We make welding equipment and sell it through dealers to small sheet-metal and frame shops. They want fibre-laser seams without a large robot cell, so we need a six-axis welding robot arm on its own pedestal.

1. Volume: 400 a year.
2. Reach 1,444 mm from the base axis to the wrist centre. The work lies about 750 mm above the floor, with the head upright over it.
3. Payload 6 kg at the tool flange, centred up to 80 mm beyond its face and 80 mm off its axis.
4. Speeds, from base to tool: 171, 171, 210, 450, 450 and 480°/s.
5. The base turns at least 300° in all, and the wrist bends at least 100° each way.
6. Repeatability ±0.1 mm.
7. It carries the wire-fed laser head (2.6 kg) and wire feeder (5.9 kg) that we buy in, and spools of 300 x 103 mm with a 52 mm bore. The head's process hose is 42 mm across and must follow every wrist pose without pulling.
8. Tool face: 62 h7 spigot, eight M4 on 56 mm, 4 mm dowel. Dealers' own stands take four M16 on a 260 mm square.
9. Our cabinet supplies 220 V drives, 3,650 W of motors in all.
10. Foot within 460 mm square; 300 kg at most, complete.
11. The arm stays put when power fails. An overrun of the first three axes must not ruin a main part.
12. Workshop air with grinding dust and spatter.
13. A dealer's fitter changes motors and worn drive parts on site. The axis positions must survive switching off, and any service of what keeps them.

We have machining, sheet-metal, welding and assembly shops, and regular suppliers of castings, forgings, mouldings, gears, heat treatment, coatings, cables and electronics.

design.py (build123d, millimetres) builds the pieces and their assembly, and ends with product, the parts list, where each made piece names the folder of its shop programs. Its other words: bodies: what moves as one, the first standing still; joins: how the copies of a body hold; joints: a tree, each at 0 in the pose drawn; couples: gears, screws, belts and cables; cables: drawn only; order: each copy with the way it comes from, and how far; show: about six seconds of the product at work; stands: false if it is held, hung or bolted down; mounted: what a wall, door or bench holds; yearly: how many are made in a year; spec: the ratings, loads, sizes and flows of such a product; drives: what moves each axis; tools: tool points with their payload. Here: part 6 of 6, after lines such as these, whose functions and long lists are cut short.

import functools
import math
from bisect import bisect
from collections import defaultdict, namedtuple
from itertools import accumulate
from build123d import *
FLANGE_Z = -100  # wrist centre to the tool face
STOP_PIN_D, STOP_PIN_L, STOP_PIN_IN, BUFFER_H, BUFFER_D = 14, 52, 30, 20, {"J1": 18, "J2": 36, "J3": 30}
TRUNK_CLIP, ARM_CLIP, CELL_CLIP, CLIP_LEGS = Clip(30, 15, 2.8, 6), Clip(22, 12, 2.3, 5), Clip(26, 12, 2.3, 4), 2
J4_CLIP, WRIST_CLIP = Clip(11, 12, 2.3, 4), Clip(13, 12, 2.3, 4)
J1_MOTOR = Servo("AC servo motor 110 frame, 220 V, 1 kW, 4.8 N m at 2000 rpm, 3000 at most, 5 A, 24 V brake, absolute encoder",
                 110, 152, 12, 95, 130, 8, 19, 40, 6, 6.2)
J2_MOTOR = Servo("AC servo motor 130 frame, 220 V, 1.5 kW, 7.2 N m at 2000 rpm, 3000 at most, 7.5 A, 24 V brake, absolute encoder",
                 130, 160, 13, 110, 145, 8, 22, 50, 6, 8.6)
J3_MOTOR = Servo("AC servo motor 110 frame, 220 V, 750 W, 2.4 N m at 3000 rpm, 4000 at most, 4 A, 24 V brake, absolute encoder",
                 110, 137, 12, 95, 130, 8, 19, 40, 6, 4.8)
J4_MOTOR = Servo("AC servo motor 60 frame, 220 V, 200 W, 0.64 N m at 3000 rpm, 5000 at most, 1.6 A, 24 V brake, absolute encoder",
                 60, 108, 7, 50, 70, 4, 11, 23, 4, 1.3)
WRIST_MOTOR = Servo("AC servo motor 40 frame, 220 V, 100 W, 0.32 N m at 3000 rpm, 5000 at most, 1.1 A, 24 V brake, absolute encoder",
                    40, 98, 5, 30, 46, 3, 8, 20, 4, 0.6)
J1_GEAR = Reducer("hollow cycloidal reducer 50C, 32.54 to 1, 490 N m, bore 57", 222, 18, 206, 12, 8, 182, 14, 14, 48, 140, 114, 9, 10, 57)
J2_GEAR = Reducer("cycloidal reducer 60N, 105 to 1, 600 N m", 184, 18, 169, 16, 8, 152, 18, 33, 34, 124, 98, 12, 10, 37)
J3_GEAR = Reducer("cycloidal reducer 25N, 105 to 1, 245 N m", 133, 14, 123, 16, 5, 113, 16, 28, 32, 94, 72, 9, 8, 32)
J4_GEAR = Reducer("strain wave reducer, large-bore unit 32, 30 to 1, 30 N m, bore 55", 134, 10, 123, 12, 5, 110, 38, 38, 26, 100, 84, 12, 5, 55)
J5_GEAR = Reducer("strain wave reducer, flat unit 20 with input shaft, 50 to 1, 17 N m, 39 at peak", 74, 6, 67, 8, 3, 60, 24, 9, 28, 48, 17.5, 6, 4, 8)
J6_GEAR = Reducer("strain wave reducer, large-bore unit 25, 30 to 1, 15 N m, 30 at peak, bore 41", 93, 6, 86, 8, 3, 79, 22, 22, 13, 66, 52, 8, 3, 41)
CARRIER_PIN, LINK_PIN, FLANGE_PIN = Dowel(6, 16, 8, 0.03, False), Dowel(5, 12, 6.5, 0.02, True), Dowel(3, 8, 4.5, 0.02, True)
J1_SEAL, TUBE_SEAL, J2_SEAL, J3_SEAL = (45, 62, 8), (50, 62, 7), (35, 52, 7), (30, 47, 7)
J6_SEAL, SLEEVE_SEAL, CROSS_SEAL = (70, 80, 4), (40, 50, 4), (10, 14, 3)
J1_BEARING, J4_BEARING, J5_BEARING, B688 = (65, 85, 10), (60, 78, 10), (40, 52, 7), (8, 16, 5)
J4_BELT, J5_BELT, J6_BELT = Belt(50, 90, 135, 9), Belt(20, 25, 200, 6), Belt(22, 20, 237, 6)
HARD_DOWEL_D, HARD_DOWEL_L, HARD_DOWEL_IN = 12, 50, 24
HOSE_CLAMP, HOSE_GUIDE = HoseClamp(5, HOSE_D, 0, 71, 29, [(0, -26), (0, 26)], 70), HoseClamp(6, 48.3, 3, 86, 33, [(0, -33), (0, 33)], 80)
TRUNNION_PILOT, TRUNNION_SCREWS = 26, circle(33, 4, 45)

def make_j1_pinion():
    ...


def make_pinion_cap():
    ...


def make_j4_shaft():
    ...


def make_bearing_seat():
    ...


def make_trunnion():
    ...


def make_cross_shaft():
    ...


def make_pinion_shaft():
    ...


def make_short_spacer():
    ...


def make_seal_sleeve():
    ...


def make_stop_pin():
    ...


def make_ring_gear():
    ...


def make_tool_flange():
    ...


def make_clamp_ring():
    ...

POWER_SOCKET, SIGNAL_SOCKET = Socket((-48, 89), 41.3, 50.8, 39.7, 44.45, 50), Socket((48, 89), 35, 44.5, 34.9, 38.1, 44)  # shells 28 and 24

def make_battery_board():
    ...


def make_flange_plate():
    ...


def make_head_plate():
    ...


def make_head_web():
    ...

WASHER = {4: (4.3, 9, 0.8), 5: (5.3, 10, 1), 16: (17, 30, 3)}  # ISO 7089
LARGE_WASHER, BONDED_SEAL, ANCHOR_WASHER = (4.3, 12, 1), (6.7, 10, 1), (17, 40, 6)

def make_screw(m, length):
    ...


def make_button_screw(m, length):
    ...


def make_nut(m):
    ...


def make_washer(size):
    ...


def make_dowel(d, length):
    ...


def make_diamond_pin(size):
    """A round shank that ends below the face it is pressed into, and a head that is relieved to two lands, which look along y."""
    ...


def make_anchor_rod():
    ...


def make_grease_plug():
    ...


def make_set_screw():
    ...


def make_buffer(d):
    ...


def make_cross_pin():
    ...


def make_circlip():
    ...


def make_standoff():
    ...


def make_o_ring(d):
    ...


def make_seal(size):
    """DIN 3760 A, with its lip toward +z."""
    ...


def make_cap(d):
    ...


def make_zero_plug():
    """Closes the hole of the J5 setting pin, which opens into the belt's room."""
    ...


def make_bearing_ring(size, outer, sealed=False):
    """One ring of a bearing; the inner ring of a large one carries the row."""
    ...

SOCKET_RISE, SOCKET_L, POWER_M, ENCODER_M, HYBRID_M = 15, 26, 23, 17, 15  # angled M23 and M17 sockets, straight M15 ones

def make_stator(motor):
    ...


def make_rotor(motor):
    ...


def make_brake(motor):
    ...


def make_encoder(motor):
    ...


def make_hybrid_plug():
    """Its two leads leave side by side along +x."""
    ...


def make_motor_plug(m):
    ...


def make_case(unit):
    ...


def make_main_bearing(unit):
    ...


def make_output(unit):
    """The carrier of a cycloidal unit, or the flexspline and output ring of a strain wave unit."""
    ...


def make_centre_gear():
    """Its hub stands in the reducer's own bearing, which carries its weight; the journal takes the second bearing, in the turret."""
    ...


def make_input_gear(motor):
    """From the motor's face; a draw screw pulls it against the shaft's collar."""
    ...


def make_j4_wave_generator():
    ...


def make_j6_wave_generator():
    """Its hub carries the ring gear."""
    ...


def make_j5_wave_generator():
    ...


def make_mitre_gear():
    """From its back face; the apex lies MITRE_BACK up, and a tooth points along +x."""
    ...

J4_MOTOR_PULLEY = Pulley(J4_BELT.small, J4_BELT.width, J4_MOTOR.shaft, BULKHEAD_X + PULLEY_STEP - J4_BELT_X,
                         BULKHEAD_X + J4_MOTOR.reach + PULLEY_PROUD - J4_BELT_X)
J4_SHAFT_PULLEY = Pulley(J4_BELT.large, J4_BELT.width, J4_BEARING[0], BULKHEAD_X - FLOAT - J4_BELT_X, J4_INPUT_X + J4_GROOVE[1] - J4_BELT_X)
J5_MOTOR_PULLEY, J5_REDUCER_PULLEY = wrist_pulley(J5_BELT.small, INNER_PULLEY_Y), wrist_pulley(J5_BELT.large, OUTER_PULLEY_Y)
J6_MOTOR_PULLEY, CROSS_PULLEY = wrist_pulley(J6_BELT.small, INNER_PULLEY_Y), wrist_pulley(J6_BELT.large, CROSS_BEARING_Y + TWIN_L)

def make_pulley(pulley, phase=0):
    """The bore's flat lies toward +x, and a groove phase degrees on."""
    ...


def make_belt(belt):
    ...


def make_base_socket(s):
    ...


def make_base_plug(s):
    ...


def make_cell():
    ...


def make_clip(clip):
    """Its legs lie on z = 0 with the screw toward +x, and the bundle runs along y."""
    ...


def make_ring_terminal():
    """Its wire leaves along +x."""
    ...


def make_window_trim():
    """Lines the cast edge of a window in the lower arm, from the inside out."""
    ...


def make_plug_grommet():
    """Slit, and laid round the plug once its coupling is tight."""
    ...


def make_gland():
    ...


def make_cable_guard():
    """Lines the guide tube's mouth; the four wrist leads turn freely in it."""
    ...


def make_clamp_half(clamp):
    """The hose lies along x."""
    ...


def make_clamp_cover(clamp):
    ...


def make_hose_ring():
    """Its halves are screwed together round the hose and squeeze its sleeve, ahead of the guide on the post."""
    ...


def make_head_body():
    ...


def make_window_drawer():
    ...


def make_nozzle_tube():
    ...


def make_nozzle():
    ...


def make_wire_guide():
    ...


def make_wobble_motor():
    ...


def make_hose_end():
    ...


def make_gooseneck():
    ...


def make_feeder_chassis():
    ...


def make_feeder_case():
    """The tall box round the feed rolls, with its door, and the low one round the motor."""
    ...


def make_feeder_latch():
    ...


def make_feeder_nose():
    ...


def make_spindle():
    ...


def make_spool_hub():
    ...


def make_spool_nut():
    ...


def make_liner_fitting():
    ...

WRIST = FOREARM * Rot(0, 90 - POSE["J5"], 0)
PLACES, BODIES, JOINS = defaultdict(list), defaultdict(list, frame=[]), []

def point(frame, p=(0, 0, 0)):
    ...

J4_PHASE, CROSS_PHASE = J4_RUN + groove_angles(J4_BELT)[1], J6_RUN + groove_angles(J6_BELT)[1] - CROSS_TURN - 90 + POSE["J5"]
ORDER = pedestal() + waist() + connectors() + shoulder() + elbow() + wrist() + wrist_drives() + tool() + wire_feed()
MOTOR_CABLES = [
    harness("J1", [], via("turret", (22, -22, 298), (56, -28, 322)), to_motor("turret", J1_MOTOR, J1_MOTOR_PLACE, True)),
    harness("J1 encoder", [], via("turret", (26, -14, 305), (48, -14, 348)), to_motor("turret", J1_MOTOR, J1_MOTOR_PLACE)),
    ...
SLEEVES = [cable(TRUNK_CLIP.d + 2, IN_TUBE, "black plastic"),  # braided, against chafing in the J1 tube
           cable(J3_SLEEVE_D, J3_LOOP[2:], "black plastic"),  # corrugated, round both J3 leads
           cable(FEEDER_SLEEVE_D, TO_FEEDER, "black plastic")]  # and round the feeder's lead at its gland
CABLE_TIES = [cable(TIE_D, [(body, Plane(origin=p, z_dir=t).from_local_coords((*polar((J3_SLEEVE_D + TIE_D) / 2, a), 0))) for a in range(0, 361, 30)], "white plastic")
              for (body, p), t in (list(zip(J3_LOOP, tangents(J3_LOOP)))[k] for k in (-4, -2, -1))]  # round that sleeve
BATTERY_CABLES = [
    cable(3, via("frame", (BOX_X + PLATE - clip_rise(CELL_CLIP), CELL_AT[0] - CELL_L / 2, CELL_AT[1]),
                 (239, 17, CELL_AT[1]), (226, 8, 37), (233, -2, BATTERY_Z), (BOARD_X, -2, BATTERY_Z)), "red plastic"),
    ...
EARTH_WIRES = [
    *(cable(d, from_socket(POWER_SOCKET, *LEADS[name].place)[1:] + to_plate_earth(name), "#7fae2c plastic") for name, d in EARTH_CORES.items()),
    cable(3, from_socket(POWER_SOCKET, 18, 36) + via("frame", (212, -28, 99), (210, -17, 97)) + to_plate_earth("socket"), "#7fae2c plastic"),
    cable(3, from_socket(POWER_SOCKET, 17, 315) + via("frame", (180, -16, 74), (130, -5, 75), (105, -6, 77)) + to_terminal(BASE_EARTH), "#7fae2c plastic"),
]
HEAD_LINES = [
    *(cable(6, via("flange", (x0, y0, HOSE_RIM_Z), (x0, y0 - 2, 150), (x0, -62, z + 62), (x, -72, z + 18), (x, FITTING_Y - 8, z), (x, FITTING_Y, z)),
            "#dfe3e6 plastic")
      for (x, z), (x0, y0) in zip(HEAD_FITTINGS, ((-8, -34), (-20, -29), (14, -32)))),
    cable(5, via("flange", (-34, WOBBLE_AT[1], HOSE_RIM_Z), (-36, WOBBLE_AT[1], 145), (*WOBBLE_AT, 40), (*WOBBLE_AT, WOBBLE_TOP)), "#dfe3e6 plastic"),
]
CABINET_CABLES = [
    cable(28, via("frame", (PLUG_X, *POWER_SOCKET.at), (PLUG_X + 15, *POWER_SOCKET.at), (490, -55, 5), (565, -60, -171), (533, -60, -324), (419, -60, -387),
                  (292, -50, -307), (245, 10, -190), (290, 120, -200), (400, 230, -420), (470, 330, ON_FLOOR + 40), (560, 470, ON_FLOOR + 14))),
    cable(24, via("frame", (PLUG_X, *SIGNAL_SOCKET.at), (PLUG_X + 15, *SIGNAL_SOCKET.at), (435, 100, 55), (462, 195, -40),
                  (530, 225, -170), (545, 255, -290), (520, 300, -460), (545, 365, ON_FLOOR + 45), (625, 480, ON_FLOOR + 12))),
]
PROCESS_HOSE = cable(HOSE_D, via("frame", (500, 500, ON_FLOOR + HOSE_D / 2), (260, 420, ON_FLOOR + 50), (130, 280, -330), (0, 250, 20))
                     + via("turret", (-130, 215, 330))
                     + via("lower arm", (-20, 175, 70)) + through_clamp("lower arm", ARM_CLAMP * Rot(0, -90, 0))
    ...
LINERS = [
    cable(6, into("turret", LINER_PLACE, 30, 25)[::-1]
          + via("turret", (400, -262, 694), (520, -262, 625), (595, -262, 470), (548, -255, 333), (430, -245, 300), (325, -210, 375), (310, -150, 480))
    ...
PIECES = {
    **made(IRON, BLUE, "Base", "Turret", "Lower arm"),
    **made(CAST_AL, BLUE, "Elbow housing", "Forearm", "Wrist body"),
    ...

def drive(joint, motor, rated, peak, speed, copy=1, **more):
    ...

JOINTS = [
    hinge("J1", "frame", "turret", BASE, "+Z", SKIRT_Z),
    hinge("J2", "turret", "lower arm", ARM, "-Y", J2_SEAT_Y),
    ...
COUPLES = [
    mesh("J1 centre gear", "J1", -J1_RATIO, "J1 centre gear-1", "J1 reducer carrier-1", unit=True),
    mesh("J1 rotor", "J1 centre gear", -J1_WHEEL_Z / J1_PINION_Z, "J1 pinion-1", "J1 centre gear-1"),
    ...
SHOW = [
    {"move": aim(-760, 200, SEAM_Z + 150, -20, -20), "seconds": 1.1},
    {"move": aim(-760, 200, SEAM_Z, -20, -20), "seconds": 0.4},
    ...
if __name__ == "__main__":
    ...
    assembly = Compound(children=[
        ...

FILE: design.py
        PLACES["Bearing seat"][0] * make_bearing_seat(),  # Bearing seat-1
        PLACES["Flange plate"][0] * make_flange_plate(),  # Flange plate-1
        PLACES["Head plate"][0] * make_head_plate(),  # Head plate-1
        *[place * make_head_web() for place in PLACES["Head web"]],  # Head web
        PLACES["Pinion cap"][0] * make_pinion_cap(),  # Pinion cap-1
        PLACES["J4 shaft"][0] * make_j4_shaft(),  # J4 shaft-1
        PLACES["Trunnion"][0] * make_trunnion(),  # Trunnion-1
        PLACES["Cross shaft"][0] * make_cross_shaft(),  # Cross shaft-1
        PLACES["Short spacer"][0] * make_short_spacer(),  # Short spacer-1
        PLACES["Seal sleeve"][0] * make_seal_sleeve(),  # Seal sleeve-1
        PLACES["Clamp ring"][0] * make_clamp_ring(),  # Clamp ring-1
        PLACES["J1 pinion"][0] * make_j1_pinion(),  # J1 pinion-1
        PLACES["Pinion shaft"][0] * make_pinion_shaft(),  # Pinion shaft-1
        PLACES["Ring gear"][0] * make_ring_gear(),  # Ring gear-1
        PLACES["Tool flange"][0] * make_tool_flange(),  # Tool flange-1
        *[place * make_stop_pin() for place in PLACES["Stop pin"]],  # Stop pin
        PLACES["Battery board"][0] * make_battery_board(),  # Battery board-1
        PLACES["J1 motor stator"][0] * make_stator(J1_MOTOR),  # J1 motor stator-1
        PLACES["J1 motor rotor"][0] * make_rotor(J1_MOTOR),  # J1 motor rotor-1
        PLACES["J1 motor brake"][0] * make_brake(J1_MOTOR),  # J1 motor brake-1
        PLACES["J1 motor encoder"][0] * make_encoder(J1_MOTOR),  # J1 motor encoder-1
        PLACES["J2 motor stator"][0] * make_stator(J2_MOTOR),  # J2 motor stator-1
        PLACES["J2 motor rotor"][0] * make_rotor(J2_MOTOR),  # J2 motor rotor-1
        PLACES["J2 motor brake"][0] * make_brake(J2_MOTOR),  # J2 motor brake-1
        PLACES["J2 motor encoder"][0] * make_encoder(J2_MOTOR),  # J2 motor encoder-1
        PLACES["J3 motor stator"][0] * make_stator(J3_MOTOR),  # J3 motor stator-1
        PLACES["J3 motor rotor"][0] * make_rotor(J3_MOTOR),  # J3 motor rotor-1
        PLACES["J3 motor brake"][0] * make_brake(J3_MOTOR),  # J3 motor brake-1
        PLACES["J3 motor encoder"][0] * make_encoder(J3_MOTOR),  # J3 motor encoder-1
        PLACES["J4 motor stator"][0] * make_stator(J4_MOTOR),  # J4 motor stator-1
        PLACES["J4 motor rotor"][0] * make_rotor(J4_MOTOR),  # J4 motor rotor-1
        PLACES["J4 motor brake"][0] * make_brake(J4_MOTOR),  # J4 motor brake-1
        PLACES["J4 motor encoder"][0] * make_encoder(J4_MOTOR),  # J4 motor encoder-1
        *[place * make_stator(WRIST_MOTOR) for place in PLACES["Wrist motor stator"]],  # Wrist motor stator
        *[place * make_rotor(WRIST_MOTOR) for place in PLACES["Wrist motor rotor"]],  # Wrist motor rotor
        *[place * make_brake(WRIST_MOTOR) for place in PLACES["Wrist motor brake"]],  # Wrist motor brake
        *[place * make_encoder(WRIST_MOTOR) for place in PLACES["Wrist motor encoder"]],  # Wrist motor encoder
        PLACES["J1 reducer case"][0] * make_case(J1_GEAR),  # J1 reducer case-1
        PLACES["J1 reducer carrier"][0] * make_output(J1_GEAR),  # J1 reducer carrier-1
        *[place * make_main_bearing(J1_GEAR) for place in PLACES["J1 main bearing"]],  # J1 main bearing
        PLACES["J2 reducer case"][0] * make_case(J2_GEAR),  # J2 reducer case-1
        PLACES["J2 reducer carrier"][0] * make_output(J2_GEAR),  # J2 reducer carrier-1
        *[place * make_main_bearing(J2_GEAR) for place in PLACES["J2 main bearing"]],  # J2 main bearing
        PLACES["J3 reducer case"][0] * make_case(J3_GEAR),  # J3 reducer case-1
        PLACES["J3 reducer carrier"][0] * make_output(J3_GEAR),  # J3 reducer carrier-1
        *[place * make_main_bearing(J3_GEAR) for place in PLACES["J3 main bearing"]],  # J3 main bearing
        PLACES["J4 circular spline"][0] * make_case(J4_GEAR),  # J4 circular spline-1
        PLACES["J4 flexspline"][0] * make_output(J4_GEAR),  # J4 flexspline-1
        PLACES["J4 main bearing"][0] * make_main_bearing(J4_GEAR),  # J4 main bearing-1
        PLACES["J5 circular spline"][0] * make_case(J5_GEAR),  # J5 circular spline-1
        PLACES["J5 flexspline"][0] * make_output(J5_GEAR),  # J5 flexspline-1
        PLACES["J5 main bearing"][0] * make_main_bearing(J5_GEAR),  # J5 main bearing-1
        PLACES["J6 circular spline"][0] * make_case(J6_GEAR),  # J6 circular spline-1
        PLACES["J6 flexspline"][0] * make_output(J6_GEAR),  # J6 flexspline-1
        PLACES["J6 main bearing"][0] * make_main_bearing(J6_GEAR),  # J6 main bearing-1
        PLACES["J1 centre gear"][0] * make_centre_gear(),  # J1 centre gear-1
        PLACES["J2 input gear"][0] * make_input_gear(J2_MOTOR),  # J2 input gear-1
        PLACES["J3 input gear"][0] * make_input_gear(J3_MOTOR),  # J3 input gear-1
        PLACES["J4 wave generator"][0] * make_j4_wave_generator(),  # J4 wave generator-1
        PLACES["J5 wave generator"][0] * make_j5_wave_generator(),  # J5 wave generator-1
        PLACES["J6 wave generator"][0] * make_j6_wave_generator(),  # J6 wave generator-1
        *[place * make_mitre_gear() for place in PLACES["Mitre gear"]],  # Mitre gear
        *[place * make_cross_pin() for place in PLACES["Cross pin"]],  # Cross pin
        *[place * make_dowel(HARD_DOWEL_D, HARD_DOWEL_L) for place in PLACES["Hardened dowel"]],  # Hardened dowel
        PLACES["Circlip"][0] * make_circlip(),  # Circlip-1
        PLACES["J1 bearing outer ring"][0] * make_bearing_ring(J1_BEARING, True),  # J1 bearing outer ring-1
        PLACES["J1 bearing inner ring"][0] * make_bearing_ring(J1_BEARING, False),  # J1 bearing inner ring-1
        PLACES["J4 bearing outer ring"][0] * make_bearing_ring(J4_BEARING, True, sealed=True),  # J4 bearing outer ring-1
        PLACES["J4 bearing inner ring"][0] * make_bearing_ring(J4_BEARING, False, sealed=True),  # J4 bearing inner ring-1
        PLACES["J5 bearing outer ring"][0] * make_bearing_ring(J5_BEARING, True, sealed=True),  # J5 bearing outer ring-1
        PLACES["J5 bearing inner ring"][0] * make_bearing_ring(J5_BEARING, False, sealed=True),  # J5 bearing inner ring-1
        *[place * make_bearing_ring(B688, True) for place in PLACES["Bearing 688 outer ring"]],  # Bearing 688 outer ring
        *[place * make_bearing_ring(B688, False) for place in PLACES["Bearing 688 inner ring"]],  # Bearing 688 inner ring
        PLACES["Sealed bearing 688 outer ring"][0] * make_bearing_ring(B688, True, sealed=True),  # Sealed bearing 688 outer ring-1
        PLACES["Sealed bearing 688 inner ring"][0] * make_bearing_ring(B688, False, sealed=True),  # Sealed bearing 688 inner ring-1
        PLACES["Cross shaft seal"][0] * make_seal(CROSS_SEAL),  # Cross shaft seal-1
        PLACES["J1 seal"][0] * make_seal(J1_SEAL),  # J1 seal-1
        PLACES["Tube seal"][0] * make_seal(TUBE_SEAL),  # Tube seal-1
        PLACES["J2 seal"][0] * make_seal(J2_SEAL),  # J2 seal-1
        PLACES["J3 seal"][0] * make_seal(J3_SEAL),  # J3 seal-1
        PLACES["J6 seal"][0] * make_seal(J6_SEAL),  # J6 seal-1
        PLACES["Sleeve seal"][0] * make_seal(SLEEVE_SEAL),  # Sleeve seal-1
        PLACES["Cheek cap"][0] * make_cap(TRUNNION_PILOT),  # Cheek cap-1
        PLACES["Zero plug"][0] * make_zero_plug(),  # Zero plug-1
        PLACES["J4 motor pulley"][0] * make_pulley(J4_MOTOR_PULLEY),  # J4 motor pulley-1
        PLACES["J4 shaft pulley"][0] * make_pulley(J4_SHAFT_PULLEY, J4_PHASE),  # J4 shaft pulley-1
        PLACES["J5 motor pulley"][0] * make_pulley(J5_MOTOR_PULLEY),  # J5 motor pulley-1
        PLACES["J5 reducer pulley"][0] * make_pulley(J5_REDUCER_PULLEY),  # J5 reducer pulley-1
        PLACES["J6 motor pulley"][0] * make_pulley(J6_MOTOR_PULLEY),  # J6 motor pulley-1
        PLACES["Cross shaft pulley"][0] * make_pulley(CROSS_PULLEY, CROSS_PHASE),  # Cross shaft pulley-1
        PLACES["J4 belt"][0] * make_belt(J4_BELT),  # J4 belt-1
        PLACES["J5 belt"][0] * make_belt(J5_BELT),  # J5 belt-1
        PLACES["J6 belt"][0] * make_belt(J6_BELT),  # J6 belt-1
        *[place * make_motor_plug(POWER_M) for place in PLACES["Power plug"]],  # Power plug
        *[place * make_motor_plug(ENCODER_M) for place in PLACES["Encoder plug"]],  # Encoder plug
        *[place * make_hybrid_plug() for place in PLACES["Hybrid plug"]],  # Hybrid plug
        PLACES["Base socket"][0] * make_base_socket(POWER_SOCKET),  # Base socket-1
        PLACES["Signal socket"][0] * make_base_socket(SIGNAL_SOCKET),  # Signal socket-1
        PLACES["Base plug"][0] * make_base_plug(POWER_SOCKET),  # Base plug-1
        PLACES["Signal plug"][0] * make_base_plug(SIGNAL_SOCKET),  # Signal plug-1
        *[place * make_ring_terminal() for place in PLACES["Earth terminal"]],  # Earth terminal
        PLACES["Cable gland"][0] * make_gland(),  # Cable gland-1
        PLACES["Cable guard"][0] * make_cable_guard(),  # Cable guard-1
        PLACES["Plug grommet"][0] * make_plug_grommet(),  # Plug grommet-1
        *[place * make_window_trim() for place in PLACES["Window trim"]],  # Window trim
        *[place * make_clip(TRUNK_CLIP) for place in PLACES["Trunk clip"]],  # Trunk clip
        PLACES["Arm clip"][0] * make_clip(ARM_CLIP),  # Arm clip-1
        PLACES["J4 lead clip"][0] * make_clip(J4_CLIP),  # J4 lead clip-1
        *[place * make_clip(WRIST_CLIP) for place in PLACES["Wrist lead clip"]],  # Wrist lead clip
        PLACES["Battery"][0] * make_cell(),  # Battery-1
        PLACES["Battery clip"][0] * make_clip(CELL_CLIP),  # Battery clip-1
        *[place * make_standoff() for place in PLACES["Standoff"]],  # Standoff
        PLACES["J1 buffer"][0] * make_buffer(BUFFER_D["J1"]),  # J1 buffer-1
        PLACES["J2 buffer"][0] * make_buffer(BUFFER_D["J2"]),  # J2 buffer-1
        PLACES["J3 buffer"][0] * make_buffer(BUFFER_D["J3"]),  # J3 buffer-1
        *[place * make_grease_plug() for place in PLACES["Grease plug"]],  # Grease plug
        *[place * make_anchor_rod() for place in PLACES["Anchor rod"]],  # Anchor rod
        *[place * make_washer(ANCHOR_WASHER) for place in PLACES["Anchor washer"]],  # Anchor washer
        *[place * make_washer(BONDED_SEAL) for place in PLACES["Bonded seal"]],  # Bonded seal
        *[place * make_washer(LARGE_WASHER) for place in PLACES["Large washer"]],  # Large washer
        *[place * make_clamp_half(HOSE_CLAMP) for place in PLACES["Hose clamp half"]],  # Hose clamp half
        *[place * make_clamp_half(HOSE_GUIDE) for place in PLACES["Hose guide half"]],  # Hose guide half
        PLACES["Hose clamp cover"][0] * make_clamp_cover(HOSE_CLAMP),  # Hose clamp cover-1
        PLACES["Hose guide cover"][0] * make_clamp_cover(HOSE_GUIDE),  # Hose guide cover-1
        PLACES["Hose ring"][0] * make_hose_ring(),  # Hose ring-1
        PLACES["Head body"][0] * make_head_body(),  # Head body-1
        PLACES["Window drawer"][0] * make_window_drawer(),  # Window drawer-1
        PLACES["Nozzle tube"][0] * make_nozzle_tube(),  # Nozzle tube-1
        PLACES["Nozzle"][0] * make_nozzle(),  # Nozzle-1
        PLACES["Wire guide"][0] * make_wire_guide(),  # Wire guide-1
        PLACES["Wobble motor"][0] * make_wobble_motor(),  # Wobble motor-1
        PLACES["Hose end"][0] * make_hose_end(),  # Hose end-1
        PLACES["Gooseneck lamp"][0] * make_gooseneck(),  # Gooseneck lamp-1
        PLACES["Feeder chassis"][0] * make_feeder_chassis(),  # Feeder chassis-1
        PLACES["Feeder case"][0] * make_feeder_case(),  # Feeder case-1
        PLACES["Feeder latch"][0] * make_feeder_latch(),  # Feeder latch-1
        *[place * make_feeder_nose() for place in PLACES["Feeder nose"]],  # Feeder nose
        PLACES["Spool spindle"][0] * make_spindle(),  # Spool spindle-1
        PLACES["Spool hub"][0] * make_spool_hub(),  # Spool hub-1
        PLACES["Spool nut"][0] * make_spool_nut(),  # Spool nut-1
        PLACES["Liner fitting"][0] * make_liner_fitting(),  # Liner fitting-1
        *[place * make_nut(16) for place in PLACES["Nut M16"]],  # Nut M16
        *[place * make_dowel(12, 30) for place in PLACES["Dowel 12x30"]],  # Dowel 12x30
        PLACES["O-ring 178x2"][0] * make_o_ring(178),  # O-ring 178x2-1
        PLACES["O-ring 65x2"][0] * make_o_ring(65),  # O-ring 65x2-1

        *[place * make_diamond_pin(CARRIER_PIN) for place in PLACES["Diamond pin 6x16"]],  # Diamond pin 6x16
        *[place * make_diamond_pin(LINK_PIN) for place in PLACES["Diamond pin 5x12"]],  # Diamond pin 5x12
        PLACES["O-ring 52x2"][0] * make_o_ring(52),  # O-ring 52x2-1
        PLACES["O-ring 8x2"][0] * make_o_ring(8),  # O-ring 8x2-1
        *[place * make_washer(WASHER[4]) for place in PLACES["Washer M4"]],  # Washer M4
        *[place * make_washer(WASHER[16]) for place in PLACES["Washer M16"]],  # Washer M16
        PLACES["Nut M6"][0] * make_nut(6),  # Nut M6-1
        PLACES["O-ring 148x2"][0] * make_o_ring(148),  # O-ring 148x2-1
        PLACES["O-ring 45x2"][0] * make_o_ring(45),  # O-ring 45x2-1
        PLACES["O-ring 109x2"][0] * make_o_ring(109),  # O-ring 109x2-1
        PLACES["O-ring 40x2"][0] * make_o_ring(40),  # O-ring 40x2-1
        *[place * make_washer(WASHER[5]) for place in PLACES["Washer M5"]],  # Washer M5
        PLACES["Dowel 4x12"][0] * make_dowel(4, 12),  # Dowel 4x12-1
        PLACES["Diamond pin 3x8"][0] * make_diamond_pin(FLANGE_PIN),  # Diamond pin 3x8-1
        PLACES["Set screw M4x5"][0] * make_set_screw(),  # Set screw M4x5-1
        PLACES["Nut M12"][0] * make_nut(12),  # Nut M12-1
        PLACES["Thin nut M10"][0] * make_nut(10),  # Thin nut M10-1
        *[place * make_nut(8) for place in PLACES["Nut M8"]],  # Nut M8
        *[place * make_button_screw(3, 6) for place in PLACES["Button screw M3x6"]],  # Button screw M3x6
        *[place * make_button_screw(4, 6) for place in PLACES["Button screw M4x6"]],  # Button screw M4x6
        *[place * make_button_screw(4, 8) for place in PLACES["Button screw M4x8"]],  # Button screw M4x8
        *[place * make_button_screw(4, 10) for place in PLACES["Button screw M4x10"]],  # Button screw M4x10
        *[place * make_button_screw(4, 12) for place in PLACES["Button screw M4x12"]],  # Button screw M4x12
        *[place * make_button_screw(5, 12) for place in PLACES["Button screw M5x12"]],  # Button screw M5x12
        *[place * make_button_screw(5, 16) for place in PLACES["Button screw M5x16"]],  # Button screw M5x16
        *[place * make_screw(3, 8) for place in PLACES["Screw M3x8"]],  # Screw M3x8
        *[place * make_screw(3, 10) for place in PLACES["Screw M3x10"]],  # Screw M3x10
        *[place * make_screw(3, 12) for place in PLACES["Screw M3x12"]],  # Screw M3x12
        *[place * make_screw(3, 16) for place in PLACES["Screw M3x16"]],  # Screw M3x16
        *[place * make_screw(3, 20) for place in PLACES["Screw M3x20"]],  # Screw M3x20
        *[place * make_screw(4, 10) for place in PLACES["Screw M4x10"]],  # Screw M4x10
        *[place * make_screw(4, 12) for place in PLACES["Screw M4x12"]],  # Screw M4x12
        *[place * make_screw(4, 16) for place in PLACES["Screw M4x16"]],  # Screw M4x16
        *[place * make_screw(4, 35) for place in PLACES["Screw M4x35"]],  # Screw M4x35
        *[place * make_screw(5, 10) for place in PLACES["Screw M5x10"]],  # Screw M5x10
        *[place * make_screw(5, 12) for place in PLACES["Screw M5x12"]],  # Screw M5x12
        *[place * make_screw(5, 16) for place in PLACES["Screw M5x16"]],  # Screw M5x16
        *[place * make_screw(5, 20) for place in PLACES["Screw M5x20"]],  # Screw M5x20
        *[place * make_screw(5, 25) for place in PLACES["Screw M5x25"]],  # Screw M5x25
        *[place * make_screw(6, 12) for place in PLACES["Screw M6x12"]],  # Screw M6x12
        *[place * make_screw(6, 16) for place in PLACES["Screw M6x16"]],  # Screw M6x16
        *[place * make_screw(6, 20) for place in PLACES["Screw M6x20"]],  # Screw M6x20
        *[place * make_screw(6, 25) for place in PLACES["Screw M6x25"]],  # Screw M6x25
        *[place * make_screw(6, 70) for place in PLACES["Screw M6x70"]],  # Screw M6x70
        *[place * make_screw(6, 80) for place in PLACES["Screw M6x80"]],  # Screw M6x80
        *[place * make_screw(8, 16) for place in PLACES["Screw M8x16"]],  # Screw M8x16
        *[place * make_screw(8, 20) for place in PLACES["Screw M8x20"]],  # Screw M8x20
        *[place * make_screw(8, 25) for place in PLACES["Screw M8x25"]],  # Screw M8x25
        *[place * make_screw(8, 30) for place in PLACES["Screw M8x30"]],  # Screw M8x30
        *[place * make_screw(8, 35) for place in PLACES["Screw M8x35"]],  # Screw M8x35
        *[place * make_screw(10, 35) for place in PLACES["Screw M10x35"]],  # Screw M10x35
        *[place * make_screw(16, 40) for place in PLACES["Screw M16x40"]],  # Screw M16x40
    ])

product = {
    "name": "Six-axis laser welding robot on its pedestal",
    "yearly": 400,
    "pieces": PIECES,
    "bodies": dict(BODIES),
    "joins": JOINS,
    "joints": JOINTS,
    "couples": COUPLES,
    # Rated: the motor's torque times the ratio, less 20% (30% through a strain wave unit). Peak: the drive's current limit, set to what reducer or belt bears.
    "drives": [drive("J1", "J1", 400, 1000, 171), drive("J2", "J2", 600, 1500, 171), drive("J3", "J3", 200, 600, 210),
               drive("J4", "J4", 24, 60, 450), drive("J5", "Wrist", 14, 34, 450), drive("J6", "Wrist", 10, 20, 480, 2, **{"with": "J5"})],
    "tools": [{"on": "Tool flange-1", "at": point(WRIST, (0, 0, FLANGE_Z)), "payload_kg": 6}],
    # Electrics. The cabinet, which is left out, takes 220 V single phase, 16 A, and holds the six drives, the brake relays and the stop circuit.
    # Rails: 310 V DC link of the drives, three phases a motor, and 24 V, 5 A for the brakes, through the near base socket;
    #   5 V, 1 A for the encoders through the far, smaller signal socket; 3.6 V, 0.2 mA from the battery through the battery board,
    #   whose six pairs join the six encoder cables behind the signal socket. The board has two battery sockets, each behind a diode.
    # Near socket, 13 A and 1.5 mm2 a pole: 18 phases, 12 for the brakes, 4 for the feeder and 2 for earth, 36 of 37. Signal socket: supply and data pair of each encoder, 24 of 24.
    # J1, 5 A, 15 A peak: drive 1, cable of 11 with 4 x 1 mm2 and brake pair, encoder cable of 6.
    # J2, 7.5 A, 22 A peak for a second: drive 2, cable of 12 with 4 x 1.5 mm2 and brake pair, encoder cable of 6.
    # J3, 4 A, 12 A peak: drive 3, cable of 10 with 4 x 0.75 mm2 and brake pair, encoder cable of 6.
    # J4, 1.6 A, and J5 and J6, 1.1 A: drives 4 to 6, each a cable of 6 with 4 x 0.34 mm2 and brake pair, and an encoder cable of 5, which share the motor's plug.
    # Earth: wires of 1.5 mm2 run from the near socket to screws of their own in the base and in its plate; each motor's earth core has its own lug and screw in that plate.
    # Each brake has a relay output of its own and closes without power. The stop buttons on cabinet and pendant cut drives, brake supply and laser in two channels.
    # For teaching the laser stays off, the tool is limited to 250 mm/s, and drives and brakes get power only while the pendant's three-position switch is held halfway.
    # The feeder takes 24 V, 3.5 A from the laser cabinet through the near socket and a cable of 6 with 4 x 0.75 mm2.
    # The head (wobble motor, sensors, lamp) takes 24 V, 1.5 A from there through the process hose, which also holds fibre, water and gas.
    "cables": [*MOTOR_CABLES, *SLEEVES, *CABLE_TIES, *BATTERY_CABLES, *EARTH_WIRES, *CABINET_CABLES, PROCESS_HOSE, *HEAD_LINES, *LINERS],
    "order": ORDER,
    "show": SHOW,
    "stands": False,
    "mounted": ["Floor plate-1", *(f"Anchor rod-{k}" for k in range(1, 5))],
    "spec": {"grams": 250000, "volts": 220, "watts": 3650, "mates": [["Tool flange-1", "PCD 56"]]},
}
